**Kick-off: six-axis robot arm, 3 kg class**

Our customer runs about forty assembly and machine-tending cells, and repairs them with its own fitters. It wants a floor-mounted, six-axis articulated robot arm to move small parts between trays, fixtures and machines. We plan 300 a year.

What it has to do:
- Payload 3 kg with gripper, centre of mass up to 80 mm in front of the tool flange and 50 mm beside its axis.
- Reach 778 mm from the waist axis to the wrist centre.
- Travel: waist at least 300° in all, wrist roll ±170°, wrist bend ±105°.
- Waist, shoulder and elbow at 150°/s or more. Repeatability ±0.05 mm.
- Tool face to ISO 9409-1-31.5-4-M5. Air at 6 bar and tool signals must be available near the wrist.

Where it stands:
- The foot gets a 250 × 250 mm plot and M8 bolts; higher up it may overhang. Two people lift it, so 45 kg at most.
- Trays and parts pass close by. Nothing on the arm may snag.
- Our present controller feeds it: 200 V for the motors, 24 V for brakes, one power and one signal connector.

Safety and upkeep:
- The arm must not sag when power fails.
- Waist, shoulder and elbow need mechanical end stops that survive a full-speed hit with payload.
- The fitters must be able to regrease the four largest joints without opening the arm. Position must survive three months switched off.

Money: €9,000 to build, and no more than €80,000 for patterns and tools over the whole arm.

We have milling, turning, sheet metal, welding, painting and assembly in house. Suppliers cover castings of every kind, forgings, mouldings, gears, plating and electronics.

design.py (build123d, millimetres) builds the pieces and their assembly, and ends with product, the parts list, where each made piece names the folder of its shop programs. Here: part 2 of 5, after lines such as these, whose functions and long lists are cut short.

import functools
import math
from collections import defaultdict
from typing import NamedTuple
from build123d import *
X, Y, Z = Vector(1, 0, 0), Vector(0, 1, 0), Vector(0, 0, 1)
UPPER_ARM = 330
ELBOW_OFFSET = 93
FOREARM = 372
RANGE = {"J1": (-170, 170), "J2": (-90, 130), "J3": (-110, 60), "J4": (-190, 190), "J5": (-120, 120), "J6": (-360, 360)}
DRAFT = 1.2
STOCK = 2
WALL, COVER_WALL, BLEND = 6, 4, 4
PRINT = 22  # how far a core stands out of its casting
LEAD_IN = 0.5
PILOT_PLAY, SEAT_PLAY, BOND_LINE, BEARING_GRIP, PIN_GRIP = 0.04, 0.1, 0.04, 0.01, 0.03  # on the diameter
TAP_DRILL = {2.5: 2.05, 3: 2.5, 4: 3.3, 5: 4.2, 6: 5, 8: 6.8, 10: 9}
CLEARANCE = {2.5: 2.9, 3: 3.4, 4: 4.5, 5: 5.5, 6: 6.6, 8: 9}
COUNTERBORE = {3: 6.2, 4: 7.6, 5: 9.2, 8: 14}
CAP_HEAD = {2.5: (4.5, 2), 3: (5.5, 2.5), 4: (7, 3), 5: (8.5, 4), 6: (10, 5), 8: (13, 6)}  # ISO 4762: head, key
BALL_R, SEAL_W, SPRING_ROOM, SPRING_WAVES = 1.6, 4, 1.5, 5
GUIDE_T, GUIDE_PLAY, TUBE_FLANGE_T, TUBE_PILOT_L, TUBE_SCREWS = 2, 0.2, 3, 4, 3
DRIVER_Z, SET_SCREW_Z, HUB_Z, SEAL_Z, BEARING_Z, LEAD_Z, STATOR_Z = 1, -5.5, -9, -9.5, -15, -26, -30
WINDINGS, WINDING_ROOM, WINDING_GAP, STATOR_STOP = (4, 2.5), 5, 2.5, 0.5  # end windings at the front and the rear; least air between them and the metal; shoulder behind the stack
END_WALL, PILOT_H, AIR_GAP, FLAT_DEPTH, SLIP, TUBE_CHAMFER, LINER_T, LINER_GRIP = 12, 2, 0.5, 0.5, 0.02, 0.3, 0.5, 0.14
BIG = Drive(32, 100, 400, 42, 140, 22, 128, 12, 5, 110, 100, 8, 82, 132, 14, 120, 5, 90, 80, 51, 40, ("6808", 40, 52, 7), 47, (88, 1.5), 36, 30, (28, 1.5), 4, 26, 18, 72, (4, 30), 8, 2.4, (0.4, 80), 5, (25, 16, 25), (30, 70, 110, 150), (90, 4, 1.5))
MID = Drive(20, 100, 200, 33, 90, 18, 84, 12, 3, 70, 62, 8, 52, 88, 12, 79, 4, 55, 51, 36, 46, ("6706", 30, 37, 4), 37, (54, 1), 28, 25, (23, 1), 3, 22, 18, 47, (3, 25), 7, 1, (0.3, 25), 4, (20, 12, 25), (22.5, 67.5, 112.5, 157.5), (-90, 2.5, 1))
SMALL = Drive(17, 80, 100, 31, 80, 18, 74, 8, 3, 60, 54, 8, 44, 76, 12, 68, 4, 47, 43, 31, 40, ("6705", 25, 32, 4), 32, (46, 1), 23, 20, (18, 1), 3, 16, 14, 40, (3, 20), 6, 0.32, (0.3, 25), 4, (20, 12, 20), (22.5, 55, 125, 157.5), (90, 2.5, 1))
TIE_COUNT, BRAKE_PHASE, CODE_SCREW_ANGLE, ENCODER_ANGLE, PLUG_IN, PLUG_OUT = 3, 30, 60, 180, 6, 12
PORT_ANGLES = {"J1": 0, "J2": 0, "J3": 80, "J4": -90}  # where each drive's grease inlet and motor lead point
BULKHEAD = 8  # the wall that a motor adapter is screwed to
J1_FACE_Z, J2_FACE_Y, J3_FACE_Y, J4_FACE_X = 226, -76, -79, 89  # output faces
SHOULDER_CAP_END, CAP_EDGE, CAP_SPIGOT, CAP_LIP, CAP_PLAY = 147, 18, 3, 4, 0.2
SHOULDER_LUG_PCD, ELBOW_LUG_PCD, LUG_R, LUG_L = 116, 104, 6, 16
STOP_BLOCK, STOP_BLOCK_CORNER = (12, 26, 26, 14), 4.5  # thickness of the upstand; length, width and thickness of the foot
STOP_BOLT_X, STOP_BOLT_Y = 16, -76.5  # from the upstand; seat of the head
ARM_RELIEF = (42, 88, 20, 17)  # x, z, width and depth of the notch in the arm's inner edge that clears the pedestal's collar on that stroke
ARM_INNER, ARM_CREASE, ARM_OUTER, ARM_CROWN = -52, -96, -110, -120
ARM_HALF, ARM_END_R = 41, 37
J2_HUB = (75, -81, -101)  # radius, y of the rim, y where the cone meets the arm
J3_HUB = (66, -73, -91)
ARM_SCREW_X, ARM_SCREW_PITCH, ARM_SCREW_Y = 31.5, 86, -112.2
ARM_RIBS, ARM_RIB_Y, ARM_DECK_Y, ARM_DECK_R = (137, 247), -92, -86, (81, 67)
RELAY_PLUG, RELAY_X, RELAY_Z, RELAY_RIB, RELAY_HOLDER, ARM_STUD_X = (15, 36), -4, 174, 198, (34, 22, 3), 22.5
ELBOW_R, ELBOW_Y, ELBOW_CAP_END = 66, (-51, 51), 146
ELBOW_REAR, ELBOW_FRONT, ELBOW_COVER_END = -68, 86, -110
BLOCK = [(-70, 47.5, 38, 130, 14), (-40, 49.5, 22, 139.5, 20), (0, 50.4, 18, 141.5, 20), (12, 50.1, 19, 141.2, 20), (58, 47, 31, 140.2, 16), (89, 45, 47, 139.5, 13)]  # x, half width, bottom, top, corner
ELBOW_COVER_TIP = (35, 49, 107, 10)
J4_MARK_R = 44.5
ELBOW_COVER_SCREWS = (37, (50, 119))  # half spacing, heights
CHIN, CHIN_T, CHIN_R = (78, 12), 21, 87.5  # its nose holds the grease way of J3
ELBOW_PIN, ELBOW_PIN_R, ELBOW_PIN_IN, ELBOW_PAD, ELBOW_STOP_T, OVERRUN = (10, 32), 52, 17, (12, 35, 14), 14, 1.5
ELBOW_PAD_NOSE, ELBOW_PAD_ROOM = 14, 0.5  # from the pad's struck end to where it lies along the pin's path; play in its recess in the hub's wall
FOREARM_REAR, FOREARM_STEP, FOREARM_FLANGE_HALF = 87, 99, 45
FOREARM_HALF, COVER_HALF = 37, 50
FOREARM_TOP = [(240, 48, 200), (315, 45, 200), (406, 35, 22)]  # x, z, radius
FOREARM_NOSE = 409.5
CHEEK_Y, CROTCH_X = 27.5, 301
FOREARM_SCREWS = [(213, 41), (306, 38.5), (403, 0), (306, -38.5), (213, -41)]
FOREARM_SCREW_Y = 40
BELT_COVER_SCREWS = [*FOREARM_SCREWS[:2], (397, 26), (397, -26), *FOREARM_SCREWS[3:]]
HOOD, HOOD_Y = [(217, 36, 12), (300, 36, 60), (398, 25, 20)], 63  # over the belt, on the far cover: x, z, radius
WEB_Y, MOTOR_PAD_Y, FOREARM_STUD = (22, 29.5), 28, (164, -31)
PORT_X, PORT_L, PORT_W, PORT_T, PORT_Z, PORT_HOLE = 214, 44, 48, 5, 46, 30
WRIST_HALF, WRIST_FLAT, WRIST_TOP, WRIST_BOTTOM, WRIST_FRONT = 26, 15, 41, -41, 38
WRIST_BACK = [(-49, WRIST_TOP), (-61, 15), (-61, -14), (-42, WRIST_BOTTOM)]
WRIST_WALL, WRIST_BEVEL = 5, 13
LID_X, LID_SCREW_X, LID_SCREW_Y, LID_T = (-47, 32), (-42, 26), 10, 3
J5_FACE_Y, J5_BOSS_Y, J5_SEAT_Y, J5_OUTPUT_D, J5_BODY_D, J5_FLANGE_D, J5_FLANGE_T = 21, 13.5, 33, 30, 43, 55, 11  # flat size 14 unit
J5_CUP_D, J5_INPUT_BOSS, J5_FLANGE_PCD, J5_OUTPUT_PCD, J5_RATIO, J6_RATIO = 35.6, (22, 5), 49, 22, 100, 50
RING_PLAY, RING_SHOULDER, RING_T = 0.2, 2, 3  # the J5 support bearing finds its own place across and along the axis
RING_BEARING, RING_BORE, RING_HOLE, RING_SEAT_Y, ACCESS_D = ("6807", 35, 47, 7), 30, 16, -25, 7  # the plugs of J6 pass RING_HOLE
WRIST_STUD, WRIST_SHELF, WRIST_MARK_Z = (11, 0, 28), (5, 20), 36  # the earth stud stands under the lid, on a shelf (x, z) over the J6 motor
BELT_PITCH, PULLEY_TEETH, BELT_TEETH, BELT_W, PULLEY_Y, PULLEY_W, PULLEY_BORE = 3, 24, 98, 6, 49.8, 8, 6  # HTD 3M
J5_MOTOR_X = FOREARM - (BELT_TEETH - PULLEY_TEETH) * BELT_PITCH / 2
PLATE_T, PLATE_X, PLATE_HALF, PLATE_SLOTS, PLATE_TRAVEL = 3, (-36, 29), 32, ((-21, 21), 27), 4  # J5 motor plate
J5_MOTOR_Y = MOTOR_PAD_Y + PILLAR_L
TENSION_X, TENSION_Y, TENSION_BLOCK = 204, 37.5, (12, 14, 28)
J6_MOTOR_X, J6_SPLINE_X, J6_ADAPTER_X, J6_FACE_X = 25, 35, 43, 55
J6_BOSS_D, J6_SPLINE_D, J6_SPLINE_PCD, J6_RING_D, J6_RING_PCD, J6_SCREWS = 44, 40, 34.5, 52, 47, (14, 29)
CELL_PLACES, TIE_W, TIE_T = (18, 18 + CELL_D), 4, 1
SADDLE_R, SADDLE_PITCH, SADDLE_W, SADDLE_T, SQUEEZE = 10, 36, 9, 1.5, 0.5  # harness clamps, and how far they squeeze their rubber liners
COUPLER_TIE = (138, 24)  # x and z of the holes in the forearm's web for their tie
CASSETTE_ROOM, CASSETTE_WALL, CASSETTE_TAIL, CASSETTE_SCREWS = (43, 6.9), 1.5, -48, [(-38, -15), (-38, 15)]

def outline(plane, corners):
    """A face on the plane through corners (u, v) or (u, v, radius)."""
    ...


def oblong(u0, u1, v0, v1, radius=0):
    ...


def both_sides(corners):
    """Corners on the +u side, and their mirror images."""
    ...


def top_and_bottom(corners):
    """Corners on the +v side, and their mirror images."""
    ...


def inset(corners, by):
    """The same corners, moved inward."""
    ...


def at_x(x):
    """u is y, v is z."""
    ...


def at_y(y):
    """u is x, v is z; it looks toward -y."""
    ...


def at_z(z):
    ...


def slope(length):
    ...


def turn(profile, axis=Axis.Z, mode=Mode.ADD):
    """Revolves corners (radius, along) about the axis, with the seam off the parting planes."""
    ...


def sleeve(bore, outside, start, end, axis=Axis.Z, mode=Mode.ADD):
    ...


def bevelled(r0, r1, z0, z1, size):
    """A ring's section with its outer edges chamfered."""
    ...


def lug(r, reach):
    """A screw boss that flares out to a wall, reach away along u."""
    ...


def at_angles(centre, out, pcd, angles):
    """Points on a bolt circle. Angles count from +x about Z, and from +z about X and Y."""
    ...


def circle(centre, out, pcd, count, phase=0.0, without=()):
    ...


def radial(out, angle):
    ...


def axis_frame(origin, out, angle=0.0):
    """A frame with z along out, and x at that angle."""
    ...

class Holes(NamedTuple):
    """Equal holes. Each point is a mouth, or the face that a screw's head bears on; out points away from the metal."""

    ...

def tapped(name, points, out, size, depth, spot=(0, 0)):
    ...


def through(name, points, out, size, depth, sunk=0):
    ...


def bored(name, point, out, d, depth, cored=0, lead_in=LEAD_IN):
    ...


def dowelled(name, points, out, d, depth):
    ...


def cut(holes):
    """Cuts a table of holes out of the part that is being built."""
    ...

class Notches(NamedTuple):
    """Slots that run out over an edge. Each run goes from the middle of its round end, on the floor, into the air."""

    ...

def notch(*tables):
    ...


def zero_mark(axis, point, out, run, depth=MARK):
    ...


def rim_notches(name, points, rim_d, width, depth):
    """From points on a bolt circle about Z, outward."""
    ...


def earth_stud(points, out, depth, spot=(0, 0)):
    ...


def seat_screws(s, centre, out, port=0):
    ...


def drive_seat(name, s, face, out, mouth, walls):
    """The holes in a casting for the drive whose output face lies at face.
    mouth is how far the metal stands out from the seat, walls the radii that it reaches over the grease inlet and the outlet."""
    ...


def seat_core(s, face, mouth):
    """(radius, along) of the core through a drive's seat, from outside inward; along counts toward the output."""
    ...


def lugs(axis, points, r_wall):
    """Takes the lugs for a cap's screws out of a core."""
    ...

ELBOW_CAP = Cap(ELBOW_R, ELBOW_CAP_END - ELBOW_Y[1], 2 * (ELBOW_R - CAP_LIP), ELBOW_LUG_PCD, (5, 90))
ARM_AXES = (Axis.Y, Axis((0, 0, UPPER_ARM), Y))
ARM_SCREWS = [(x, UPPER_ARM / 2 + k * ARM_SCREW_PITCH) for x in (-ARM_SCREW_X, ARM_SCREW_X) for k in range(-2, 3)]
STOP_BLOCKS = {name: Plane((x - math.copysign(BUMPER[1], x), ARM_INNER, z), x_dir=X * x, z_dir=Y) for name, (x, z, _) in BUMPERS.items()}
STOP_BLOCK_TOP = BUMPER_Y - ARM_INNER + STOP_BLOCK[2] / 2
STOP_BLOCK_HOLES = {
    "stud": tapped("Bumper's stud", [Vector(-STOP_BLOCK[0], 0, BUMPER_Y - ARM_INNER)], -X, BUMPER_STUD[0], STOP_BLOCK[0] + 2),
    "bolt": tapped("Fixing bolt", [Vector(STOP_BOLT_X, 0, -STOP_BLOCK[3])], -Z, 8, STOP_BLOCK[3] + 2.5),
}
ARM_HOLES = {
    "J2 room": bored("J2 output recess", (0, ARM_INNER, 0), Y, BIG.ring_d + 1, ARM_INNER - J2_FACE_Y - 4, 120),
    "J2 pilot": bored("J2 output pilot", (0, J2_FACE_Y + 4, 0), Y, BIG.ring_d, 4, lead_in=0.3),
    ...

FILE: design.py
ARM_MARKS = [zero_mark("J2", (J2_HUB[0] - 1.5, ARM_INNER, 0), Y, X * 4), zero_mark("J3", (2 - J3_HUB[0], ARM_INNER, UPPER_ARM), Y, X * -4)]
ARM_NOTCH = Notches("Relief for the pedestal's collar", [tuple(Vector(ARM_RELIEF[0] + run, ARM_INNER - ARM_RELIEF[3], ARM_RELIEF[1]) for run in (0, 3))], Y, *ARM_RELIEF[2:])
ELBOW_PAD_ANGLE = OVERRUN + math.degrees(math.asin((ELBOW_PIN[0] / 2 + ELBOW_PAD_NOSE) / ELBOW_PIN_R))
# The planes that the pads stand on, by the side on which their lugs lie
ELBOW_PADS = {side: Plane(axis_frame((0, ARM_INNER - ELBOW_PAD[2] - 0.5, UPPER_ARM), Y, end + side * ELBOW_PAD_ANGLE) * Pos(ELBOW_PIN_R - 0.5, side * (ELBOW_PAD[1] / 2 - ELBOW_PAD_NOSE), 0)) for side, end in zip((-1, 1), RANGE["J3"])}


def arm_plan(half, end):
    """The upper arm seen along its axes: round at the ends, fuller between the hubs."""
    return both_sides([(end, -end, end), (end, 15), (half, 60), (half, UPPER_ARM - 65), (end, UPPER_ARM - 25), (end, UPPER_ARM + end, end)])


@functools.cache
def upper_arm_body():
    inner, outer = ARM_INNER + STOCK, ARM_OUTER - STOCK
    with BuildPart() as p:
        rows = [(inner, ARM_HALF + slope(inner - ARM_CREASE), ARM_END_R + 1.3), (ARM_CREASE, ARM_HALF, ARM_END_R + 0.3), (outer, ARM_END_R, ARM_END_R - 0.1)]
        loft([outline(at_y(y), arm_plan(half, end)) for y, half, end in rows], ruled=True)
        for axis, (r, rim, cone) in zip(ARM_AXES, (J2_HUB, J3_HUB)):
            turn([(0, inner), (r + slope(inner - rim), inner), (r, rim, 4), (ARM_END_R - 3, cone), (0, cone)], axis)
        fillet(p.edges(Select.NEW), BLEND)
        # Harness channel with its decks, ribs and bosses
        with BuildPart(mode=Mode.SUBTRACT) as channel:
            half = ARM_END_R - WALL + 1
            extrude(outline(at_y(outer - 1), oblong(-half, half, -half, UPPER_ARM + half, half)), outer - 1 - ARM_INNER + WALL, taper=DRAFT)
            fillet(channel.faces().sort_by(Axis.Y)[-1].edges(), 3)
            for axis, r in zip(ARM_AXES, ARM_DECK_R):
                turn([(0, inner), (r + 2, inner), (r, ARM_DECK_Y, 4), (0, ARM_DECK_Y)], axis, Mode.SUBTRACT)
            extrude(outline(at_y(ARM_INNER), oblong(-50, 50, J2_HUB[0] - 10, ARM_RIBS[0])), ARM_INNER - STOP_BOLT_Y + 1.5, taper=DRAFT, mode=Mode.SUBTRACT)
            for z in (*ARM_RIBS, RELAY_RIB):
                extrude(outline(at_y(ARM_INNER), oblong(-50, 50, z - 5, z + 5)), ARM_INNER - ARM_RIB_Y, taper=DRAFT, mode=Mode.SUBTRACT)
            for x, z in ARM_SCREWS:
                turn([(0, ARM_INNER), (7, ARM_INNER), (5.5, outer - 2), (0, outer - 2)], Axis((x, 0, z), Y), Mode.SUBTRACT)
    return p.part


@functools.cache
def upper_arm_cores():
    """The recesses in the two hubs."""
    inner, end, r2, r3 = ARM_INNER + STOCK, ARM_INNER + PRINT, BIG.ring_d / 2 - STOCK, J3_HUB[0] - WALL
    with BuildPart() as p:
        turn([(0, end), (r2 - 2, end), (r2, inner), (r2 - 1, J2_FACE_Y + STOCK, 3), (0, J2_FACE_Y + STOCK)], ARM_AXES[0])
        pilot = [(MID.ring_d / 2 + 5, J3_FACE_Y + 5), (MID.ring_d / 2 - STOCK, J3_FACE_Y + 5), (MID.ring_d / 2 - 3, J3_FACE_Y + STOCK, 2), (0, J3_FACE_Y + STOCK)]
        turn([(0, end), (r3 - 2, end), (r3, inner), (r3 - 1, J3_HUB[1] + 4, 4), *pilot], ARM_AXES[1])
        for side, plane in ELBOW_PADS.items():
            recess = oblong(0, ELBOW_PAD[0] / 2 + ELBOW_PAD_ROOM, -ELBOW_PAD[1] / 2, ELBOW_PAD[1] / 2)
            extrude(outline(plane.offset(inner - plane.origin.Y), recess), plane.origin.Y - ELBOW_PAD_ROOM - inner)
            plan = oblong(-ELBOW_PAD[0] / 2 - 0.5, 20, side * ELBOW_PAD[1] / 2, side * (ELBOW_PAD[1] / 2 + ELBOW_STOP_T))
            extrude(outline(plane.offset(inner - plane.origin.Y), plan), J3_FACE_Y - inner, mode=Mode.SUBTRACT)
    return p.part


def stop_block_plan(plane, play=0):
    """On the floor of its pocket."""
    upstand, length, width, foot = STOP_BLOCK
    return outline(plane.offset(-foot), inset(oblong(-upstand, length, -width / 2, width / 2, STOP_BLOCK_CORNER), -play / 2))


def make_stop_block():
    with BuildPart() as p:
        extrude(stop_block_plan(Plane.XY), STOP_BLOCK[3] + STOP_BLOCK_TOP)
        extrude(outline(at_z(0), oblong(0, 40, -20, 20)), STOP_BLOCK_TOP, mode=Mode.SUBTRACT)
        cut(STOP_BLOCK_HOLES)
    return p.part


def make_upper_arm():
    with BuildPart() as p:
        add(upper_arm_body())
        add(upper_arm_cores(), mode=Mode.SUBTRACT)
        extrude(outline(at_y(ARM_INNER), oblong(-100, 100, -100, UPPER_ARM + 100)), ARM_INNER - ARM_OUTER, mode=Mode.INTERSECT)
        for plane in STOP_BLOCKS.values():
            extrude(stop_block_plan(plane, SEAT_PLAY), STOP_BLOCK[3], mode=Mode.SUBTRACT)
        cut(ARM_HOLES)
        notch(*ARM_MARKS, ARM_NOTCH)
    return p.part


ARM_COVER_HOLES = {"screws": through("Cover screws", [Vector(x, ARM_SCREW_Y, z) for x, z in ARM_SCREWS], -Y, 3, ARM_OUTER - ARM_SCREW_Y, 8)}


def along_arm(half):
    """Half a section, run along the upper arm and round both its ends."""
    with BuildPart() as p:
        extrude(outline(at_z(0), half), UPPER_ARM)
        mirror(about=Plane.YZ)
        revolve(outline(at_z(0), half), ARM_AXES[0], 180)
        revolve(outline(at_z(UPPER_ARM), half), ARM_AXES[1], -180)
    return p.part


def arm_cover_body():
    joint = ARM_OUTER + STOCK
    return along_arm([(0, ARM_CROWN), (15, ARM_CROWN, 110), (ARM_END_R - slope(7), ARM_CROWN + 5, 3), (ARM_END_R, joint), (0, joint)])


def arm_cover_core():
    joint, r, roof = ARM_OUTER + STOCK, ARM_END_R - 11, ARM_CROWN + COVER_WALL
    return along_arm([(0, roof), (13, roof), (r - 1, roof + 2, 3), (r, joint), (r - 2, joint + PRINT), (0, joint + PRINT)])


def make_arm_cover():
    with BuildPart() as p:
        add(arm_cover_body())
        add(arm_cover_core(), mode=Mode.SUBTRACT)
        split(bisect_by=at_y(ARM_OUTER), keep=Keep.TOP)
        cut(ARM_COVER_HOLES)
    return p.part


# ================================================================ elbow
J4_AXIS = Axis((0, 0, ELBOW_OFFSET), X)
J3_SEAT_Y = J3_FACE_Y + MID.height + MID.adapter_t
J4_SEAT_X = J4_FACE_X - SMALL.height - SMALL.adapter_t
ELBOW_LUGS = circle((0, ELBOW_Y[1], 0), Y, ELBOW_LUG_PCD, 4, 45)
ELBOW_SCREWS = [(y * ELBOW_COVER_SCREWS[0], z) for y in (-1, 1) for z in ELBOW_COVER_SCREWS[1]]
ELBOW_HOLES = {
    **drive_seat("J3", MID, (0, J3_FACE_Y, 0), -Y, J3_SEAT_Y - ELBOW_Y[0], (CHIN_R, ELBOW_R + 0.2)),
    "earth": earth_stud(circle((0, J3_SEAT_Y, 0), Y, MID.adapter_pcd, 1, PORT_ANGLES["J3"] - 90), -Y, BULKHEAD + 1.5),
    "stop": dowelled("Elbow stop pin", [Vector(0, ELBOW_Y[0], ELBOW_PIN_R)], -Y, ELBOW_PIN[0] - PIN_GRIP, ELBOW_PIN_IN + 0.5),
    "J4 room": bored("J4 output recess", (ELBOW_FRONT, 0, ELBOW_OFFSET), X, SMALL.ring_d + 2, ELBOW_FRONT - J4_SEAT_X - 14, SMALL.adapter_d - 2 * STOCK),
    **drive_seat("J4", SMALL, (J4_FACE_X, 0, ELBOW_OFFSET), X, 14, (BLOCK[4][1] + 0.7, BLOCK[4][3] - ELBOW_OFFSET + 0.4)),
    "cap": bored("Cap register", (0, ELBOW_Y[1], 0), Y, ELBOW_CAP.register, CAP_SPIGOT + 1, ELBOW_LUG_PCD - 2 * LUG_R - 4),
    "cap screws": tapped("Cap screws", [p - Y * (CAP_SPIGOT + 1) for p in ELBOW_LUGS], Y, 5, 14.5),
    "cover screws": tapped("Rear cover screws", [Vector(ELBOW_REAR, y, z) for y, z in ELBOW_SCREWS], -X, 4, 9),
}
ELBOW_MARKS = {"J3": zero_mark("J3", (2 - ELBOW_R, ELBOW_Y[0], 0), -Y, X * -4), "J4": zero_mark("J4", (ELBOW_FRONT, 0, ELBOW_OFFSET + J4_MARK_R), X, Z * 5)}


def block_section(x, half, bottom, top, corner, wall=0):
    return outline(at_x(x), oblong(wall - half, half - wall, bottom + wall, top - wall, corner - wall))


@functools.cache
def elbow_body():
    reach = ELBOW_Y[1] + STOCK + slope(100)
    x, z = CHIN
    with BuildPart() as p:
        sleeve(0, 2 * ELBOW_R, -reach - 1, reach + 1, Axis.Y)
        with BuildPart():
            extrude(outline(at_y(-reach - 1), [(30, -42), (x + 8.5, z - 3, 7), (x + 3, 50), (30, 58)]), -CHIN_T - 10)
            extrude(outline(at_x(0), oblong(-reach - 2, ELBOW_Y[0] + CHIN_T + slope(x), -80, 80)), 100, taper=DRAFT, mode=Mode.INTERSECT)
        extrude(outline(at_x(0), oblong(-reach, reach, -80, 80)), 100, both=True, taper=DRAFT, mode=Mode.INTERSECT)
        loft([block_section(*row) for row in BLOCK], ruled=True)
    return p.part


@functools.cache
def elbow_core():
    inner, back, far = ELBOW_R - WALL, J3_SEAT_Y + BULKHEAD + STOCK, ELBOW_Y[1] + STOCK
    rear, front = BLOCK[0][0], BLOCK[-1][0]
    with BuildPart() as p:
        mouth = (rear - PRINT, BLOCK[0][1] - 2, BLOCK[0][2] + 2, BLOCK[0][3] - 2, BLOCK[0][4])
        bulkhead = (J4_SEAT_X - BULKHEAD - STOCK, 48.3, 38, 140.6, 18)
        loft([block_section(*row, WALL - 1) for row in (mouth, BLOCK[0], (*BLOCK[1][:2], 24, *BLOCK[1][3:]), (*BLOCK[2][:2], 24, *BLOCK[2][3:]), bulkhead)], ruled=True)
        fillet(p.faces().sort_by(Axis.X)[-1].edges(), 3)
        sleeve(0, 2 * inner, -60, back, Axis.Y, Mode.SUBTRACT)
        for y, z in ELBOW_SCREWS:
            corner = (y + math.copysign(2, y), z + math.copysign(2, z - ELBOW_OFFSET))
            turn([(0, rear - PRINT - 1), (9, rear - PRINT - 1), (8, rear), (8, rear + 18, 4), (0, rear + 22)], Axis((0, *corner), X), Mode.SUBTRACT)
        seat = [(c[0], -c[1], *c[2:]) for c in seat_core(MID, -J3_FACE_Y, J3_SEAT_Y + far + PRINT)]
        turn([(0, -far - PRINT - 8), *seat, (inner, back, 4), (inner, far + PRINT), (0, far + PRINT + 10)], Axis.Y)
        lugs(Axis.Y, [point + Y * 3 for point in ELBOW_LUGS], inner)
        seat = seat_core(SMALL, J4_FACE_X, front - J4_SEAT_X)
        turn([(0, front + PRINT), (seat[0][0] - 2, front + PRINT), *seat[:-1], (seat[-1][0], 20), (0, 20)], J4_AXIS)
    return p.part


def make_elbow_housing():
    with BuildPart() as p:
        add(elbow_body())
        add(elbow_core(), mode=Mode.SUBTRACT)
        extrude(outline(at_z(-80), oblong(ELBOW_REAR, ELBOW_FRONT, *ELBOW_Y)), 240, mode=Mode.INTERSECT)
        cut(ELBOW_HOLES)
        notch(*ELBOW_MARKS.values())
    return p.part


ELBOW_COVER_HOLES = {
    name: Holes("Cover screws", "drill", [Vector(ELBOW_REAR - grip, y, z) for y, z in ELBOW_SCREWS if z == height], -X, CLEARANCE[4], grip + 1, COUNTERBORE[5], 40 - grip)
    for name, height, grip in zip(("lower", "upper"), ELBOW_COVER_SCREWS[1], (13, 9))
}
ELBOW_COVER_ROWS = [
    (ELBOW_REAR + STOCK, BLOCK[0][1] + 0.4, BLOCK[0][2] - 1.5, BLOCK[0][3] + 1.2, BLOCK[0][4]),
    (ELBOW_REAR - 8, BLOCK[0][1] - 0.6, BLOCK[0][2] + 2.5, BLOCK[0][3] - 2.5, BLOCK[0][4]),
]


def elbow_cover_body():
    with BuildPart() as p:
        loft([block_section(*row) for row in (*ELBOW_COVER_ROWS, (ELBOW_COVER_END, *ELBOW_COVER_TIP))], ruled=True)
        fillet(p.faces().sort_by(Axis.X)[0].edges(), 4)
    return p.part


def elbow_cover_core():
    joint, tip = ELBOW_REAR + STOCK, (ELBOW_COVER_END + COVER_WALL, *(v + step for v, step in zip(ELBOW_COVER_TIP, (1.5, -1.5, 2.5, 0))))
    with BuildPart() as p:
        loft([block_section(*row, COVER_WALL + 1) for row in (*ELBOW_COVER_ROWS, tip)], ruled=True)
        fillet(p.faces().sort_by(Axis.X)[0].edges(), 2.5)
        for y, z in ELBOW_SCREWS:
            plane = Plane((ELBOW_COVER_END, y, z), x_dir=(0, y, math.copysign(y, z - ELBOW_OFFSET)), z_dir=X)
            extrude(outline(plane, lug(8.5, 10)), joint + 1 - ELBOW_COVER_END, taper=2, mode=Mode.SUBTRACT)
        extrude(outline(at_x(joint), oblong(-26, 26, 52, 116, 5)), PRINT, taper=5)
    return p.part


def make_elbow_cover():
    with BuildPart() as p:
        add(elbow_cover_body())
        add(elbow_cover_core(), mode=Mode.SUBTRACT)
        split(bisect_by=at_x(ELBOW_REAR), keep=Keep.BOTTOM)
        cut(ELBOW_COVER_HOLES)
    return p.part


# ================================================================ forearm
MOTOR_PAD = oblong(TENSION_X - 8, CROTCH_X - WALL - 1, -PLATE_HALF - 2, PLATE_HALF + 2, 3.5)
PORT_PAD = oblong(PORT_X - PORT_L / 2 - 0.5, PORT_X + PORT_L / 2 + 0.5, -PORT_W / 2 - 0.5, PORT_W / 2 + 0.5, 8.5)
PORT_SCREWS = [(x * (PORT_L / 2 - 6), y * (PORT_W / 2 - 6)) for x in (-1, 1) for y in (-1, 1)]
PLATE_SCREWS = [(x, z * PLATE_SLOTS[1]) for x in PLATE_SLOTS[0] for z in (-1, 1)]
TENSION_SCREWS = [(TENSION_X + TENSION_BLOCK[0] / 2, z * (TENSION_BLOCK[2] / 2 - 5)) for z in (-1, 1)]
FOREARM_CLAMP_X, FOREARM_CLAMP_Y, PORT_BOSS = 200, SADDLE_R, 7
FOREARM_HOLES = {
    "pilot": bored("J4 output pilot", (FOREARM_REAR, 0, 0), -X, SMALL.ring_d, PILOT_H),
    "cables": bored("Cable way", (J4_FACE_X, 0, 0), -X, SMALL.tube_flange + 2, 16),
    "ring screws": tapped("J4 output screws", circle((J4_FACE_X, 0, 0), X, SMALL.ring_pcd, SMALL.ring_screws, 22.5), -X, SMALL.screw, 8),
    "dowel": dowelled("J4 output dowel", circle((J4_FACE_X, 0, 0), X, SMALL.ring_pcd, 1, 11.25), -X, 3, 5),
    "reducer flange": bored("J5 reducer flange", (FOREARM, FOREARM_HALF, 0), Y, J5_FLANGE_D + 0.4, FOREARM_HALF - J5_SEAT_Y, lead_in=0.3),
    "reducer": bored("J5 reducer seat", (FOREARM, J5_SEAT_Y, 0), Y, J5_BODY_D, 7, lead_in=0.3),
    "reducer screws": tapped("J5 reducer screws", circle((FOREARM, J5_SEAT_Y, 0), Y, J5_FLANGE_PCD, 6, 0), Y, 3, 7),
    "plate screws": tapped("Motor plate and tension block", [Vector(J5_MOTOR_X + x, MOTOR_PAD_Y, z) for x, z in PLATE_SCREWS] + [Vector(x, MOTOR_PAD_Y, z) for x, z in TENSION_SCREWS], Y, 3, 7.5),
    "far cover screws": tapped("Cover screws", [Vector(x, FOREARM_HALF, z) for x, z in BELT_COVER_SCREWS], Y, 3, 6),
    "bearing": bored("J5 bearing seat", (FOREARM, -FOREARM_HALF, 0), -Y, RING_BEARING[2], FOREARM_HALF - CHEEK_Y + 1),
    "cassette": tapped("Cassette screws", [Vector(FOREARM + x, -FOREARM_HALF, z) for x, z in CASSETTE_SCREWS], -Y, 3, FOREARM_HALF - CHEEK_Y + 1),
    "near cover screws": tapped("Cover screws", [Vector(x, -FOREARM_HALF, z) for x, z in FOREARM_SCREWS], -Y, 3, 6),
    "clamp screws": tapped("Harness clamp", [Vector(FOREARM_CLAMP_X, FOREARM_CLAMP_Y, z * SADDLE_PITCH / 2) for z in (-1, 1)], -Y, 3, 8),
    "earth": earth_stud([Vector(FOREARM_STUD[0], WEB_Y[0] + 1.5, FOREARM_STUD[1])], -Y, 9, (16, 3)),
    "tie": Holes("Holes for the plugs' tie", "drill", [Vector(COUPLER_TIE[0], WEB_Y[1], z * COUPLER_TIE[1]) for z in (-1, 1)], Y, TIE_W + 1, WEB_Y[1] - WEB_Y[0] + 1),
    "port": bored("Tool port opening", (PORT_X, 0, PORT_Z), Z, PORT_HOLE, PORT_BOSS + 1),
    "port screws": tapped("Tool port screws", [Vector(PORT_X + x, y, PORT_Z) for x, y in PORT_SCREWS], Z, 3, PORT_BOSS + 1.5),
}
FOREARM_MARKS = {"J4": zero_mark("J4", (FOREARM_REAR, 0, J4_MARK_R), -X, Z * 5), "J5": zero_mark("J5", (FOREARM, CHEEK_Y + 4, WRIST_MARK_Z + 3), Z, Y * -5, 3)}


def forearm_side(start):
    return top_and_bottom([(start, FOREARM_TOP[0][1]), *FOREARM_TOP, (FOREARM_NOSE, 0, 100)])


@functools.cache
def forearm_body():
    top, half = FOREARM_TOP[0][1], FOREARM_HALF + STOCK + 1
    with BuildPart() as p:
        extrude(outline(at_y(0), forearm_side(FOREARM_STEP - 2)), half + 1, both=True)
        extrude(outline(at_z(0), oblong(80, 430, -half, half)), top + 2, both=True, taper=DRAFT, mode=Mode.INTERSECT)
        with BuildPart():
            extrude(outline(at_x(FOREARM_REAR - 5), both_sides([(FOREARM_FLANGE_HALF - 0.5, -top, 12), (FOREARM_FLANGE_HALF + 0.5, 0), (FOREARM_FLANGE_HALF - 0.5, top, 12)])), 25)
            extrude(outline(at_z(0), oblong(FOREARM_REAR - STOCK - 1, FOREARM_STEP + STOCK, -60, 60)), top + 2, both=True, taper=DRAFT, mode=Mode.INTERSECT)
        extrude(outline(at_z(0), oblong(CROTCH_X, 440, -CHEEK_Y, CHEEK_Y, 5)), top + 2, both=True, taper=-DRAFT, mode=Mode.SUBTRACT)
    return p.part


@functools.cache
def forearm_core():
    rear, front, top = FOREARM_STEP + 4, CROTCH_X - WALL, FOREARM_TOP[0][1] - WALL
    reach = FOREARM_HALF + STOCK + PRINT
    with BuildPart() as p:
        room = top_and_bottom([(rear - 1, 0), (rear, top, 6), (FOREARM_TOP[0][0], top), (front - 1, top - 2.2, 6), (front, 0)])
        extrude(outline(at_y(0), room), reach + 2, both=True)
        extrude(outline(at_z(0), oblong(80, 320, -reach, reach)), top + 2, both=True, taper=DRAFT, mode=Mode.INTERSECT)
        # Web that carries the J5 motor, with a window for it
        with BuildPart(mode=Mode.SUBTRACT):
            extrude(outline(at_y(WEB_Y[0]), oblong(90, 305, -50, 50)), WEB_Y[0] - WEB_Y[1])
            extrude(outline(at_y(0), oblong(J5_MOTOR_X - 25, J5_MOTOR_X + 25, -22.5, 22.5, 4)), -40, mode=Mode.SUBTRACT)
        extrude(outline(at_z(PORT_Z - PORT_BOSS), [(x, y * 0.98, r) for x, y, r in PORT_PAD]), PORT_BOSS, mode=Mode.SUBTRACT)
        extrude(outline(at_y(FOREARM_CLAMP_Y), oblong(FOREARM_CLAMP_X - 5, FOREARM_CLAMP_X + 5, -25, 25, 4)), -20, mode=Mode.SUBTRACT)
        for x, z in (s for s in FOREARM_SCREWS if s[0] < CROTCH_X):
            for side in (-1, 1):
                extrude(outline(at_y(side * (WEB_Y[0] + 2)), [(x - 9, z * 1.1), (x, z * 0.7, 5), (x + 9, z * 1.1)]), side * (WEB_Y[0] - FOREARM_HALF - STOCK), mode=Mode.SUBTRACT)
    return p.part


def make_forearm():
    with BuildPart() as p:
        add(forearm_body())
        add(forearm_core(), mode=Mode.SUBTRACT)
        split(bisect_by=at_x(FOREARM_REAR), keep=Keep.TOP)
        for side in (-1, 1):
            extrude(outline(at_y(side * FOREARM_HALF), oblong(FOREARM_STEP, 430, -60, 60)), -side * 15, mode=Mode.SUBTRACT)
        extrude(outline(at_y(MOTOR_PAD_Y), MOTOR_PAD), -10, mode=Mode.SUBTRACT)
        extrude(outline(at_z(PORT_Z), PORT_PAD), 3, mode=Mode.SUBTRACT)
        cut(FOREARM_HOLES)
        notch(*FOREARM_MARKS.values())
    return p.part


class SideCover(NamedTuple):
    """Both are drawn on the near side; the belt cover is turned over to the far one."""

    crown: list
    screws: list
    hood: list

    holes = property(lambda s: {"screws": through("Cover screws", [Vector(x, -FOREARM_SCREW_Y, z) for x, z in s.screws], -Y, 3, FOREARM_SCREW_Y - FOREARM_HALF, 11)})


COVER_RIM = forearm_side(FOREARM_STEP + 0.5)
CABLE_COVER = SideCover([(x - 5 * (x > FOREARM), z, r) for x, z, r in inset(COVER_RIM, 8)], FOREARM_SCREWS, [])
BELT_COVER = SideCover(inset(COVER_RIM, 7), BELT_COVER_SCREWS, top_and_bottom(HOOD))

def side_cover_body(c):
    rows = ((FOREARM_HALF - STOCK, inset(COVER_RIM, -0.1)), (FOREARM_HALF + 4, inset(COVER_RIM, 0.3)), (COVER_HALF, c.crown))
    with BuildPart() as p:
        loft([outline(at_y(-y), corners) for y, corners in rows], ruled=True)
        if c.hood:
            loft([outline(at_y(-COVER_HALF), c.hood), outline(at_y(-HOOD_Y), inset(c.hood, 7))], ruled=True)
    return p.part


def side_cover_core(c):
    joint, roof = FOREARM_HALF - STOCK, COVER_HALF - 3.6
    rows = ((joint, inset(COVER_RIM, COVER_WALL)), (FOREARM_HALF + 3, inset(COVER_RIM, COVER_WALL + 0.5)), (roof, inset(c.crown, 1.5)))
    with BuildPart() as p:
        loft([outline(at_y(-y), corners) for y, corners in rows], ruled=True)
        if c.hood:
            loft([outline(at_y(-roof), inset(c.hood, 2.5)), outline(at_y(COVER_WALL - HOOD_Y), inset(c.hood, 9.5))], ruled=True)
        for x, z in c.screws:
            plane = Plane((x, -COVER_HALF, z), x_dir=(max(0, x - FOREARM), 0, z), z_dir=Y)
            extrude(outline(plane, lug(5.6, 6)), COVER_HALF - joint + 1, taper=2, mode=Mode.SUBTRACT)
        extrude(outline(at_y(-joint), oblong(FOREARM_STEP + 15, FOREARM + 15, -25, 25, 5)), -PRINT, taper=5)
    return p.part


def make_side_cover(c):
    with BuildPart() as p:
        add(side_cover_body(c))
        add(side_cover_core(c), mode=Mode.SUBTRACT)
        split(bisect_by=at_y(-FOREARM_HALF), keep=Keep.TOP)
        cut(c.holes)
    return p.part


# ================================================================ wrist body
LID_SCREWS = [(x, y * LID_SCREW_Y) for x in LID_SCREW_X for y in (-1, 1)]
J6_ADAPTER_SCREWS = [(y * J6_SCREWS[0], z * J6_SCREWS[1]) for y in (-1, 1) for z in (-1, 1)]
J5_HEAD_Y = J5_BOSS_Y + 2.5
J6_HEAD_X = J6_ADAPTER_X - 3.2  # the heads lie below the adapter's face
WRIST_HOLES = {
    "reducer room": bored("J5 reducer recess", (0, WRIST_HALF, 0), Y, J5_BODY_D + 2, WRIST_HALF - J5_FACE_Y - 1.5),
    "pilot": bored("J5 output pilot", (0, J5_FACE_Y + 1.5, 0), Y, J5_OUTPUT_D, 1.5, lead_in=0.3),
    "dowel": dowelled("J5 output dowel", circle((0, J5_FACE_Y, 0), Y, J5_OUTPUT_PCD, 1, 45), Y, 3, 5),
    "ring seat": bored("Hollow ring pilot", (0, -WRIST_HALF, 0), -Y, RING_BEARING[1] + 3, WRIST_HALF + RING_SEAT_Y, lead_in=0.3),
    "access": Holes("Ways for the screwdriver", "drill", circle((0, RING_SEAT_Y, 0), Y, J5_OUTPUT_PCD, 4), -Y, ACCESS_D, WRIST_WALL + 2),
    "leads": bored("Way for the leads and plugs of J6", (0, RING_SEAT_Y, 0), -Y, RING_HOLE, WRIST_WALL + 2, lead_in=0),
    "output screws": through("J5 output screws", circle((0, J5_HEAD_Y, 0), Y, J5_OUTPUT_PCD, 4), -Y, 3, J5_FACE_Y - J5_HEAD_Y, 3.5),
    "ring screws": tapped("Hollow ring screws", circle((0, RING_SEAT_Y, 0), Y, J5_OUTPUT_PCD, 4, 45), -Y, 3, 6.5),
    "earth": earth_stud([Vector(WRIST_STUD)], Z, 9.5, (13, 3)),
    "adapter": bored("J6 adapter seat", (WRIST_FRONT, 0, 0), X, J6_BOSS_D, WRIST_FRONT - J6_MOTOR_X + 2.5, J6_BOSS_D - 2 * STOCK),
    "adapter screws": tapped("J6 adapter screws", [Vector(WRIST_FRONT, y, z) for y, z in J6_ADAPTER_SCREWS], X, 3, 7.5),
    "lid screws": tapped("Lid screws", [Vector(x, y, WRIST_TOP) for x, y in LID_SCREWS], Z, 3, 6),
}
WRIST_MARK = zero_mark("J5", (0, WRIST_FLAT + 2, WRIST_TOP), Z, Y * 4, WRIST_TOP - WRIST_MARK_Z)


def wrist_section(more=0):
    """Across the wrist: a box with bevelled edges. more lengthens the bevels, outward."""
    run = WRIST_HALF - WRIST_FLAT
    grown = more * WRIST_BEVEL / run
    return both_sides([(WRIST_FLAT - more, WRIST_BOTTOM - grown), (WRIST_HALF + more, WRIST_BOTTOM + WRIST_BEVEL + grown), (WRIST_HALF + more, WRIST_TOP - WRIST_BEVEL - grown), (WRIST_FLAT - more, WRIST_TOP + grown)])


@functools.cache
def wrist_body():
    front, top = WRIST_FRONT + STOCK + 0.5, WRIST_TOP + STOCK + 0.5
    side = [(front, WRIST_BOTTOM), (front, top), (WRIST_BACK[0][0] + 1, top), *((x, z, 10) for x, z in WRIST_BACK[1:])]
    with BuildPart() as p:
        extrude(outline(at_y(0), side), WRIST_HALF + STOCK, both=True, taper=DRAFT)
        extrude(outline(at_x(-70), wrist_section(3)), 120, mode=Mode.INTERSECT)
    return p.part


@functools.cache
def wrist_core():
    front, top = J6_MOTOR_X - 1, WRIST_TOP - 9
    side = inset([(front + WRIST_WALL, WRIST_BOTTOM, 9), (front + WRIST_WALL, top + WRIST_WALL, 9), (WRIST_BACK[0][0] - 2, top + WRIST_WALL, 9), *((x, z, 10) for x, z in WRIST_BACK[1:])], WRIST_WALL)
    with BuildPart() as p:
        extrude(outline(at_y(0), side), WRIST_HALF, both=True)
        extrude(outline(at_x(-70), [(y, z, 3) for y, z, _ in inset(wrist_section(), WRIST_WALL + 1)]), 120, mode=Mode.INTERSECT)
        turn([(0, J5_BOSS_Y), (19, J5_BOSS_Y, 3), (J5_BODY_D / 2 + 6, WRIST_HALF - 5), (0, WRIST_HALF - 5)], Axis.Y, Mode.SUBTRACT)
        r = J6_BOSS_D / 2 - STOCK
        turn([(0, front - 4), (r, front - 4), (r, WRIST_FRONT + PRINT), (0, WRIST_FRONT + PRINT + 4)], Axis.X)
        extrude(outline(at_y(0), oblong(LID_SCREW_X[0] + 5, LID_SCREW_X[1] - 7, top - 4, WRIST_TOP + PRINT)), WRIST_FLAT - 5, both=True, taper=DRAFT)
        shelf = WRIST_STUD[2] + 1.5
        extrude(outline(at_y(0), [(WRIST_SHELF[0], WRIST_SHELF[1] + 0.5, 3), (front + 1, WRIST_SHELF[1] + 0.5), (front + 1, top + 1), (LID_SCREW_X[1] - 7, top + 1), (LID_SCREW_X[1] - 8, shelf), (WRIST_SHELF[0], shelf, 2)]), WRIST_HALF, both=True, mode=Mode.SUBTRACT)
    return p.part


def make_wrist_body():
    with BuildPart() as p:
        add(wrist_body())
        add(wrist_core(), mode=Mode.SUBTRACT)
        extrude(outline(at_z(-50), oblong(-70, WRIST_FRONT, -WRIST_HALF, WRIST_HALF)), 50 + WRIST_TOP, mode=Mode.INTERSECT)
        cut(WRIST_HOLES)
        notch(WRIST_MARK)
    return p.part


# ================================================================ hollow drives: made pieces
def spline_screws(s, z):
    return circle((0, 0, z), Z, s.spline_pcd, s.spline_screws, 22.5)


def motor_screws(s, z):
    return circle((0, 0, z), Z, s.spline_pcd, 4, 45)


def brake_screws(s, z):
    return circle((0, 0, z), Z, s.tie_pcd, TIE_COUNT, BRAKE_PHASE)


def encoder_screws(s, z):
    return circle((0, 0, z), Z, s.tie_pcd, TIE_COUNT)


def tube_screws(s, z):
    return circle((0, 0, z), Z, s.tube_pcd, TUBE_SCREWS)


def drain_point(s, z):
    return at_angles((0, 0, z), Z, s.spline_pcd, s.drain[:1])[0]


def adapter_outside(s):
    r, boss, end = (s.adapter_d - SEAT_PLAY) / 2, (s.stator_d - PILOT_PLAY) / 2, s.boss_end
    return [(boss - LEAD_IN, end), (boss, end + LEAD_IN), (boss, -s.adapter_t), (r - LEAD_IN, -s.adapter_t), (r, LEAD_IN - s.adapter_t), (r, PILOT_H)]


def adapter_front(s):
    """Pilot for the circular spline, O-ring recess, room for the wave generator's hub, seal seat."""
    pilot, gland, deep = s.spline_d / 2, s.o_ring[0] / 2 + s.o_ring[1], -0.8 * s.o_ring[1]
    hub, seal = s.hub_d / 2 + 1, s.seal_d / 2
    return [(pilot + LEAD_IN, PILOT_H), (pilot, PILOT_H - LEAD_IN), (pilot, 0), (gland, 0), (gland, deep), (hub, deep), (hub, SEAL_Z + 0.5), (seal, SEAL_Z), (seal, SEAL_Z - SEAL_W), (s.shoulder_d / 2, SEAL_Z - SEAL_W)]


def adapter_rear(s):
    seat, end = (s.bearing[2] - BEARING_GRIP) / 2, s.boss_end
    return [(s.shoulder_d / 2, BEARING_Z), (seat, BEARING_Z), (seat, end + LEAD_IN), (seat + LEAD_IN, end)]


def adapter_holes(s):
    """Grease goes in on +x, behind the gear. Its only way on is through the teeth, to the gap round the cup; from there the reducer's drain leads it back
    to the outlet, which lies under a plug in the casting like the inlet. The inlet and the way opposite also lead to the wave generator's set screws."""
    back, depth, (angle, bore, cord) = (0, 0, -s.adapter_t), s.adapter_t + PILOT_H, s.drain
    holes = {
        "spline": through("Circular spline screws", spline_screws(s, -s.adapter_t), -Z, s.screw, depth),
        "motor": tapped("Motor screws", motor_screws(s, -s.adapter_t), -Z, s.screw, depth),
        "casting": tapped("Screws from the casting", seat_screws(s, back, Z), -Z, s.adapter_screw, depth + 2),
        "drain": Holes("Drain, with its O-ring seat", "drill", [drain_point(s, -0.8 * cord)], Z, bore, -SET_SCREW_Z - 0.8 * cord, bore + 2 * cord, 0.8 * cord),
    }
    for name, out, inner in (("inlet", X, s.hub_d), ("key", -X, s.hub_d), ("outlet", radial(Z, angle), s.spline_pcd - bore - 2)):
        mouth = [out * (s.adapter_d / 2) + Z * SET_SCREW_Z]
        holes[name] = tapped(f"Plug of the {name} way", mouth, out, s.port, s.port + 2)
        holes[f"{name} way"] = Holes(f"{name.capitalize()} way", "drill", mouth, out, TAP_DRILL[s.port], (s.adapter_d - inner) / 2)
    return holes


def make_motor_adapter(s):
    with BuildPart() as p:
        turn(adapter_outside(s) + adapter_front(s) + adapter_rear(s))
        cut(adapter_holes(s))
    return p.part


def housing_outside(s):
    r, flange = s.motor_d / 2, -s.adapter_t - s.flange_t
    return [(r - LEAD_IN, s.motor_end), (r, s.motor_end + LEAD_IN), (r, flange), (s.spline_d / 2 - LEAD_IN, flange), (s.spline_d / 2, flange + LEAD_IN), (s.spline_d / 2, -s.adapter_t)]


def housing_inside(s):
    """With the motor screwed shut, a wave spring sets the bearings' preload; slow retaining compound then locks the rear one against creep and the wave generator's thrust."""
    r, seat, floor = s.stator_d / 2, (s.bearing[2] + BOND_LINE) / 2, s.spring_floor
    return [(r + LEAD_IN, -s.adapter_t), (r, -s.adapter_t - LEAD_IN), (r, s.stator_end), (r - STATOR_STOP, s.stator_end), (r - STATOR_STOP, s.rear_bearing), (seat + LEAD_IN, s.rear_bearing), (seat, s.rear_bearing - LEAD_IN), (seat, floor), (s.shoulder_d / 2, floor), (s.shoulder_d / 2, s.motor_end)]


def housing_holes(s):
    return {
        "flange": through("Motor screws", motor_screws(s, -s.adapter_t), Z, s.screw, s.flange_t),
        "brake": tapped("Brake screws", brake_screws(s, s.motor_end), -Z, s.tie[0], 2 * s.tie[0] + 3),
        "lead": Holes("Way for the stator lead", "drill", [Vector(s.motor_d / 2, 0, LEAD_Z)], X, s.lead + 2, (s.motor_d - s.stator_d) / 2 + 1),
    }


def housing_notches(s):
    """The circular spline's screws lie free of the motor's flange."""
    width = 2 * s.screw
    centre, pcd = (0, 0, -s.adapter_t - s.flange_t - 0.3), s.motor_d + 1 + width
    return rim_notches("Notches for the spline screws", circle(centre, Z, pcd, s.spline_screws, 22.5), s.spline_d, width, s.flange_t + 0.3)


def make_motor_housing(s):
    with BuildPart() as p:
        turn(housing_outside(s) + housing_inside(s))
        cut(housing_holes(s))
        notch(housing_notches(s))
    return p.part


def shaft_outside(s):
    """From the nose: wave generator, seal and front bearing, magnets, rear bearing, brake and encoder."""
    nose, driver, seat, c = s.nose_d / 2, s.driver_d / 2, s.journal / 2, 0.4
    front, rear, tail = s.boss_end, s.tail_shoulder, s.encoder_end + 2
    return [(nose - c, s.nose_end), (nose, s.nose_end - c), (nose, DRIVER_Z), (driver, DRIVER_Z), (driver, HUB_Z), (seat, HUB_Z - c), (seat, front), (seat + 1, front), (seat + 1, s.stator_end), (seat + 1.5, s.stator_end),
            (seat + 1.5, s.rear_bearing + 1), (seat + 1, s.rear_bearing + 1), (seat + 1, s.rear_bearing), (seat, s.rear_bearing), (seat, rear + c), (driver, rear), (driver, s.brake_end), (nose, s.brake_end), (nose, tail + c), (nose - c, tail)]


def two_flats(across, start, end):
    for side in (-1, 1):
        extrude(outline(at_z(start), oblong(side * across / 2, side * across, -across, across)), end - start, mode=Mode.SUBTRACT)


def make_rotor_shaft(s):
    with BuildPart() as p:
        outside = shaft_outside(s)
        turn([*outside, (s.bore / 2, outside[-1][1]), (s.bore / 2, s.nose_end)])
        two_flats(s.across, HUB_Z, DRIVER_Z)
        two_flats(s.across, s.brake_end, s.brake_shoulder)
    return p.part


def tube_outside(s):
    """From the motor's end: the tube, which is 1 mm clear of the rotor shaft all round; its pilot in the flexspline; the flange."""
    r, pilot, start, c = s.tube[0] / 2, (s.tube_pilot - PILOT_PLAY) / 2, s.height - TUBE_PILOT_L, TUBE_CHAMFER
    return [(r - c, s.tube_end), (r, s.tube_end + 3 * c), (r, start), (pilot, start + 1), (pilot, s.height), (s.tube_flange / 2, s.height), (s.tube_flange / 2, s.tube_top)]


def tube_holes(s):
    return {"screws": through("Flange screws", tube_screws(s, s.tube_top), Z, 3, TUBE_FLANGE_T)}


def make_cable_tube(s):
    inner, c = s.tube[0] / 2 - s.tube[1], TUBE_CHAMFER
    with BuildPart() as p:
        turn([*tube_outside(s), (inner + c, s.tube_top), (inner, s.tube_top - c), (inner, s.tube_end + c), (inner + c, s.tube_end)])
        cut(tube_holes(s))
    return p.part


def guide_blank(s):
    arm = min(CAP_HEAD[3][0] + 2, s.motor_d - s.tie_pcd)
    with BuildSketch() as sketch:
        Circle(s.tube[0] / 2 + 6)
        with PolarLocations(s.tie_pcd / 4, TIE_COUNT):
            SlotCenterToCenter(s.tie_pcd / 2, arm)
        Circle(s.tube[0] / 2 + 1, mode=Mode.SUBTRACT)
        with Locations(*encoder_screws(s, 0)):
            Circle(CLEARANCE[3] / 2, mode=Mode.SUBTRACT)
    return sketch.sketch


def make_tube_guide(s):
    """Behind the encoder; its bush keeps the free end of the cable tube off the rotor shaft."""
    with BuildPart() as p:
        extrude(guide_blank(s), GUIDE_T)
    return p.part


# ================================================================ hollow drives: bought pieces
def plain(points, out, d, depth):
    """Holes of a bought piece."""
    return {"holes": Holes("", "bore", points, out, d, depth)}


def raceway(r, middle, depth):
    """The vee of a crossed roller bearing, rising in z."""
    return [(r, middle - depth), (r + depth, middle), (r, middle + depth)]


def ring_middle(s):
    return s.height - (s.ring_w + s.flange_t) / 2


def ring_holes(s, tapped_d):
    """Size 32 has both tapped and plain holes in its output ring, size 20 tapped ones, size 17 plain ones."""
    top = (0, 0, s.height)
    if s is not SMALL:
        cut(plain(circle(top, Z, s.ring_pcd, s.ring_screws), Z, tapped_d, s.ring_w))
    if s is not MID:
        cut(plain(circle(top, Z, s.ring_pcd, s.ring_screws, 180 / s.ring_screws), Z, CLEARANCE[s.screw], s.ring_w))


def make_circular_spline(s):
    with BuildPart() as p:
        turn(bevelled(s.cup_d / 2 + 0.05, (s.spline_d - PILOT_PLAY) / 2, 0, s.spline_w, LEAD_IN))
        cut(plain(spline_screws(s, 0), -Z, s.screw, s.spline_w))
        cut(plain([drain_point(s, 0)], -Z, s.drain[1], s.spline_w))
    return p.part


def make_bearing_inner_race(s):
    r, top = s.spline_d / 2, s.height - s.flange_t - 0.5
    with BuildPart() as p:
        turn([(s.cup_d / 2 + 1, s.spline_w), (r, s.spline_w), *raceway(r, ring_middle(s), s.screw - 1), (r, top), (s.cup_d / 2 + 1, top)])
        cut(plain(spline_screws(s, s.spline_w), -Z, s.screw, 3))
        # From the gap round the cup, beyond the teeth, to the drain
        notch(Notches("", [(drain_point(s, s.spline_w), Z * s.spline_w)], Z, s.drain[1], s.drain[1]))
    return p.part


def make_bearing_outer_race(s):
    r, outside, low, top = s.spline_d / 2 + 0.05, (s.ring_d - PILOT_PLAY) / 2, s.height - s.ring_w, s.height - s.flange_t
    with BuildPart() as p:
        turn([(r, low), *raceway(r, ring_middle(s), s.screw - 1), (r, top), (outside, top), (outside, low)])
        ring_holes(s, s.screw)
    return p.part


def make_flexspline(s):
    """Thin cup, output flange and sealed end cover."""
    cup, outside, under, tube = s.cup_d / 2, (s.ring_d - PILOT_PLAY) / 2, s.height - s.flange_t, s.tube_pilot / 2
    nose, boss = s.nose_d / 2 + 0.1, s.tube_flange / 2
    with BuildPart() as p:
        turn([(cup - 0.6, 1), (cup, 1), (cup, under), (outside, under), (outside, s.height - LEAD_IN), (outside - LEAD_IN, s.height), (tube, s.height), (tube, under - 1), (nose, under - 1), (nose, under - 7), (boss, under - 7), (boss, under), (cup - 0.6, under)])
        ring_holes(s, CLEARANCE[s.screw])
        cut(plain(tube_screws(s, s.height), Z, 3, 6.5))
        cut(plain(circle((0, 0, s.height), Z, s.ring_pcd, 1, 90 / s.ring_screws), Z, s.dowel + 0.02, s.flange_t))
    return p.part


def driven_bore(s, start, end):
    """Fits the two flats of the rotor shaft."""
    with BuildPart() as p:
        sleeve(0, s.driver_d + SEAT_PLAY, start, end)
        two_flats(s.across + SLIP, start, end)
    return p.part


def make_wave_generator(s):
    """The flats carry the torque; two set screws take up their play and the thrust."""
    bore, hub, cam = (s.nose_d + SLIP) / 2, s.hub_d / 2, s.cup_d / 2 - 0.65
    with BuildPart() as p:
        turn([(bore, HUB_Z), (hub, HUB_Z), (hub, 1.5), (cam, 1.5), (cam, s.spline_w - 1), (bore, s.spline_w - 1)])
        add(driven_bore(s, HUB_Z, DRIVER_Z + 0.2), mode=Mode.SUBTRACT)
        for out in (X, -X):
            cut(plain([out * (hub + 1) + Z * SET_SCREW_Z], out, s.set_screw, s.set_screw + 3))
    return p.part


def make_stator(s):
    bore, r = s.rotor_d / 2 + AIR_GAP, (s.stator_d - BOND_LINE) / 2
    with BuildPart() as p:
        sleeve(2 * bore, 2 * r, s.stator_end, STATOR_Z)
        # End windings
        turn(oblong(bore + 0.2, r - STATOR_STOP - WINDING_GAP, s.stator_end - WINDINGS[1], STATOR_Z + WINDINGS[0], 0.8))
    return p.part


def make_magnet_rotor(s):
    with BuildPart() as p:
        sleeve(s.journal + 2 + BOND_LINE, s.rotor_d, s.stator_end, STATOR_Z)
    return p.part


def make_brake(s):
    """End plate, armature and magnet body. Its spigot centres it in the motor housing, and its recess centres the encoder."""
    disc, bore, heads = s.tie_pcd / 2 - 3, s.bearing[1] + 1, s.tie[0] + 1
    with BuildPart() as p:
        turn(bevelled(bore / 2, s.motor_d / 2, s.brake_end, s.motor_end, LEAD_IN))
        turn(bevelled(bore / 2, (s.shoulder_d - PILOT_PLAY) / 2, s.motor_end - 1, s.motor_end + PILOT_H, LEAD_IN))
        sleeve(0, bore + 4, s.brake_end, s.motor_end - 1, mode=Mode.SUBTRACT)
        sleeve(0, s.encoder_spigot, s.brake_end, s.brake_end + PILOT_H + 0.2, mode=Mode.SUBTRACT)
        sleeve(0, 2 * disc, s.motor_end - 6.2, s.motor_end - 2.8, mode=Mode.SUBTRACT)
        sleeve(s.motor_d - 1, s.motor_d + 1, s.motor_end - 6.2, s.motor_end - 2.8, mode=Mode.SUBTRACT)
        cut({"screws": through("", brake_screws(s, s.brake_end + heads), -Z, s.tie[0], s.brake_l - heads, heads)})
        cut(plain(encoder_screws(s, s.brake_end), -Z, 3, 6))
    return p.part


def make_brake_disc(s):
    """Its hub slides onto the rotor shaft's flats, and the code disc's hub keeps it there."""
    with BuildPart() as p:
        sleeve(0, s.bearing[1] + 4, s.brake_end, s.brake_shoulder)
        sleeve(0, s.tie_pcd - 7, s.motor_end - 6, s.motor_end - 3)
        add(driven_bore(s, s.brake_end, s.brake_shoulder), mode=Mode.SUBTRACT)
    return p.part


def keyed(plane, d):
    """A round plug's section, with the flat that keys it."""
    with BuildSketch(plane) as sketch:
        Circle(d / 2)
        with Locations((0.4 * d, 0)):
            Rectangle(d, d, align=(Align.MIN, Align.CENTER), mode=Mode.SUBTRACT)
    return sketch.sketch


def socket_plane(s):
    out = radial(Z, ENCODER_ANGLE)
    return Plane(out * (s.tie_pcd / 2) + Z * s.encoder_end, x_dir=out, z_dir=-Z)


def make_encoder(s):
    """It has a spigot for the brake, a socket for its own plug, and a hole that leads to the code disc's set screw."""
    bore, out = s.code_hub / 2 + 0.5, radial(Z, CODE_SCREW_ANGLE)
    with BuildPart() as p:
        turn(bevelled(bore, s.motor_d / 2, s.encoder_end, s.brake_end, LEAD_IN))
        turn(bevelled(bore, (s.encoder_spigot - PILOT_PLAY) / 2, s.brake_end - 1, s.brake_end + PILOT_H, 0.3))
        sleeve(0, s.tie_pcd - 6, s.brake_end - 6, s.brake_end - 2, mode=Mode.SUBTRACT)
        cut(plain(encoder_screws(s, s.brake_end), Z, CLEARANCE[3], s.encoder_l))
        cut(plain([out * (s.motor_d / 2) + Z * s.code_screw], out, 4, s.motor_d / 2))
        extrude(keyed(socket_plane(s), s.plug_d), -PLUG_IN, mode=Mode.SUBTRACT)
    return p.part


def make_code_disc(s):
    """Its hub lies against a shoulder of the rotor shaft, which sets the gap."""
    out = radial(Z, CODE_SCREW_ANGLE)
    with BuildPart() as p:
        sleeve(s.nose_d + SLIP, s.code_hub, s.encoder_end + 2, s.brake_end)
        sleeve(s.nose_d + 1, s.tie_pcd - 7, s.brake_end - 4.5, s.brake_end - 3.5)
        cut(plain([out * (s.code_hub / 2) + Z * s.code_screw], out, 3, s.code_hub / 2))
    return p.part


def make_lead_grommet(s):
    """z = 0 is the outside of the motor housing."""
    bore, r, wall = s.lead / 2, s.lead / 2 + 1.05, (s.motor_d - s.stator_d) / 2
    with BuildPart() as p:
        turn([(bore, -wall - 0.5), (r - 0.3, -wall - 0.5), (r, -wall), (r, 0), (r + 1, 0), (r + 1, 1, 0.4), (bore, 1, 0.6)])
    return p.part


def make_tube_liner(s):
    """It covers both ends of the cable tube, so that the harness touches no metal."""
    r, rim, end = (s.tube[0] + LINER_GRIP) / 2 - s.tube[1], s.tube[0] / 2 - TUBE_CHAMFER, s.tube_end
    with BuildPart() as p:
        turn([(r - LINER_T, end - 1, 0.9), (rim, end - 1), (rim, end), (r, end), (r, s.tube_top + 1.5), (r - LINER_T, s.tube_top + 1.5)])
    return p.part


def make_plug(s):
    with BuildPart() as p:
        extrude(keyed(Plane.XY, s.plug_d), -PLUG_IN)
        turn([(0, 0), (s.plug_d / 2 + 0.5, 0), (s.plug_d / 2 + 0.5, PLUG_OUT - 3), (s.plug_d / 2, PLUG_OUT), (0, PLUG_OUT)])
    return p.part


def make_inner_ring(bearing):
    with BuildPart() as p:
        sleeve(bearing[1], 0.68 * bearing[1] + 0.32 * bearing[2], 0, bearing[3])
        if bearing is RING_BEARING:
            # Its balls alone keep the floating outer ring in place; they are drawn as one ring
            with Locations((0, 0, bearing[3] / 2)):
                Torus((bearing[1] + bearing[2]) / 4, BALL_R)
    return p.part


def make_outer_ring(bearing):
    with BuildPart() as p:
        turn(bevelled(0.32 * bearing[1] + 0.18 * bearing[2], bearing[2] / 2, 0, bearing[3], 0.3))
        if bearing is RING_BEARING:
            with Locations((0, 0, bearing[3] / 2)):
                Torus((bearing[1] + bearing[2]) / 4, BALL_R + 0.05, mode=Mode.SUBTRACT)
    return p.part


def make_guide_bush(s):
    bore, r = (s.tube[0] + GUIDE_PLAY) / 2, s.tube[0] / 2 + 1
    with BuildPart() as p:
        turn([(bore, -0.3), (bore + 0.3, -0.6), (r + 1.5, -0.6), (r + 1.5, 0), (r, 0), (r, GUIDE_T), (r + 0.4, GUIDE_T), (r - 0.2, GUIDE_T + 0.7), (bore, GUIDE_T + 0.7)])
        # Slit, so that it closes up to pass the hole
        extrude(outline(at_z(-1), oblong(0, r + 2, -1.5, 1.5)), GUIDE_T + 2, mode=Mode.SUBTRACT)
    return p.part


def make_wave_spring(s):
    """Its crests are drawn 0.2 into the bearing that they press on."""
    inner, outer, strip = s.shoulder_d / 2, s.bearing[2] / 2 - 0.4, s.wave_spring[0]
    crest = SPRING_ROOM + 0.2 - strip
    under = [(outer, 0), (0.5 * inner, 0), (0.08 * inner, crest), (-0.08 * inner, crest), (-0.5 * inner, 0), (-outer, 0)]
    with BuildPart() as wave:
        extrude(outline(at_x(0), under + [(y, z + strip) for y, z in reversed(under)]), outer + 1)
        revolve(outline(Plane.XZ.rotated((0, 0, -180 / SPRING_WAVES)), oblong(inner, outer, -1, 3)), Axis.Z, 360 / SPRING_WAVES, mode=Mode.INTERSECT)
    with BuildPart() as p:
        with PolarLocations(0, SPRING_WAVES):
            add(wave.part)
    return p.part


def make_shaft_seal(shaft, outside, width):
    lip, r = shaft / 2 - 0.15, outside / 2 + 0.03
    with BuildPart() as p:
        turn([(r, 0), (r, width), (r - 1, width), (r - 1, 1.4), (lip + 1.1, 1.4), (lip + 1.1, width - 0.4), (lip, width - 1), (lip + 0.5, 0)])
    return p.part


def make_o_ring(bore, cord):
    with BuildPart() as p:
        Torus((bore + cord) / 2, cord / 2)
    return p.part


# ================================================================ J5 drive
J5_LENGTH = J5_SEAT_Y + J5_FLANGE_T - J5_FACE_Y
J5_FLANGE_SCREWS = circle((0, 0, J5_LENGTH), Z, J5_FLANGE_PCD, 6)
J5_OUTPUT_SCREWS = circle((0, 0, 0), Z, J5_OUTPUT_PCD, 4)
PULLEY_R = PULLEY_TEETH * BELT_PITCH / math.pi / 2 - 0.38
RING_END = RING_SHOULDER + RING_BEARING[3] + 3.5
RING_HOLES = {"screws": through("Ring screws", circle((0, 0, 0), Z, J5_OUTPUT_PCD, 4, 45), -Z, 3, RING_T)}
PLATE_HOLES = {"bolt": tapped("Tension bolt", [Vector(PLATE_X[0], 0, J5_MOTOR_Y + PLATE_T - TENSION_Y)], -X, 3, PLATE_T + 1.5)}
PLATE_TAB, PLATE_BEND_R = (20, 15), 3  # width, height
BLOCK_HOLES = {
    "screws": through("Fixing screws", [Vector(TENSION_BLOCK[0] / 2, z, TENSION_BLOCK[1]) for _, z in TENSION_SCREWS], Z, 3, TENSION_BLOCK[1]),
    "bolt": through("Tension bolt", [Vector(0, 0, TENSION_Y - MOTOR_PAD_Y)], -X, 3, TENSION_BLOCK[0]),
}
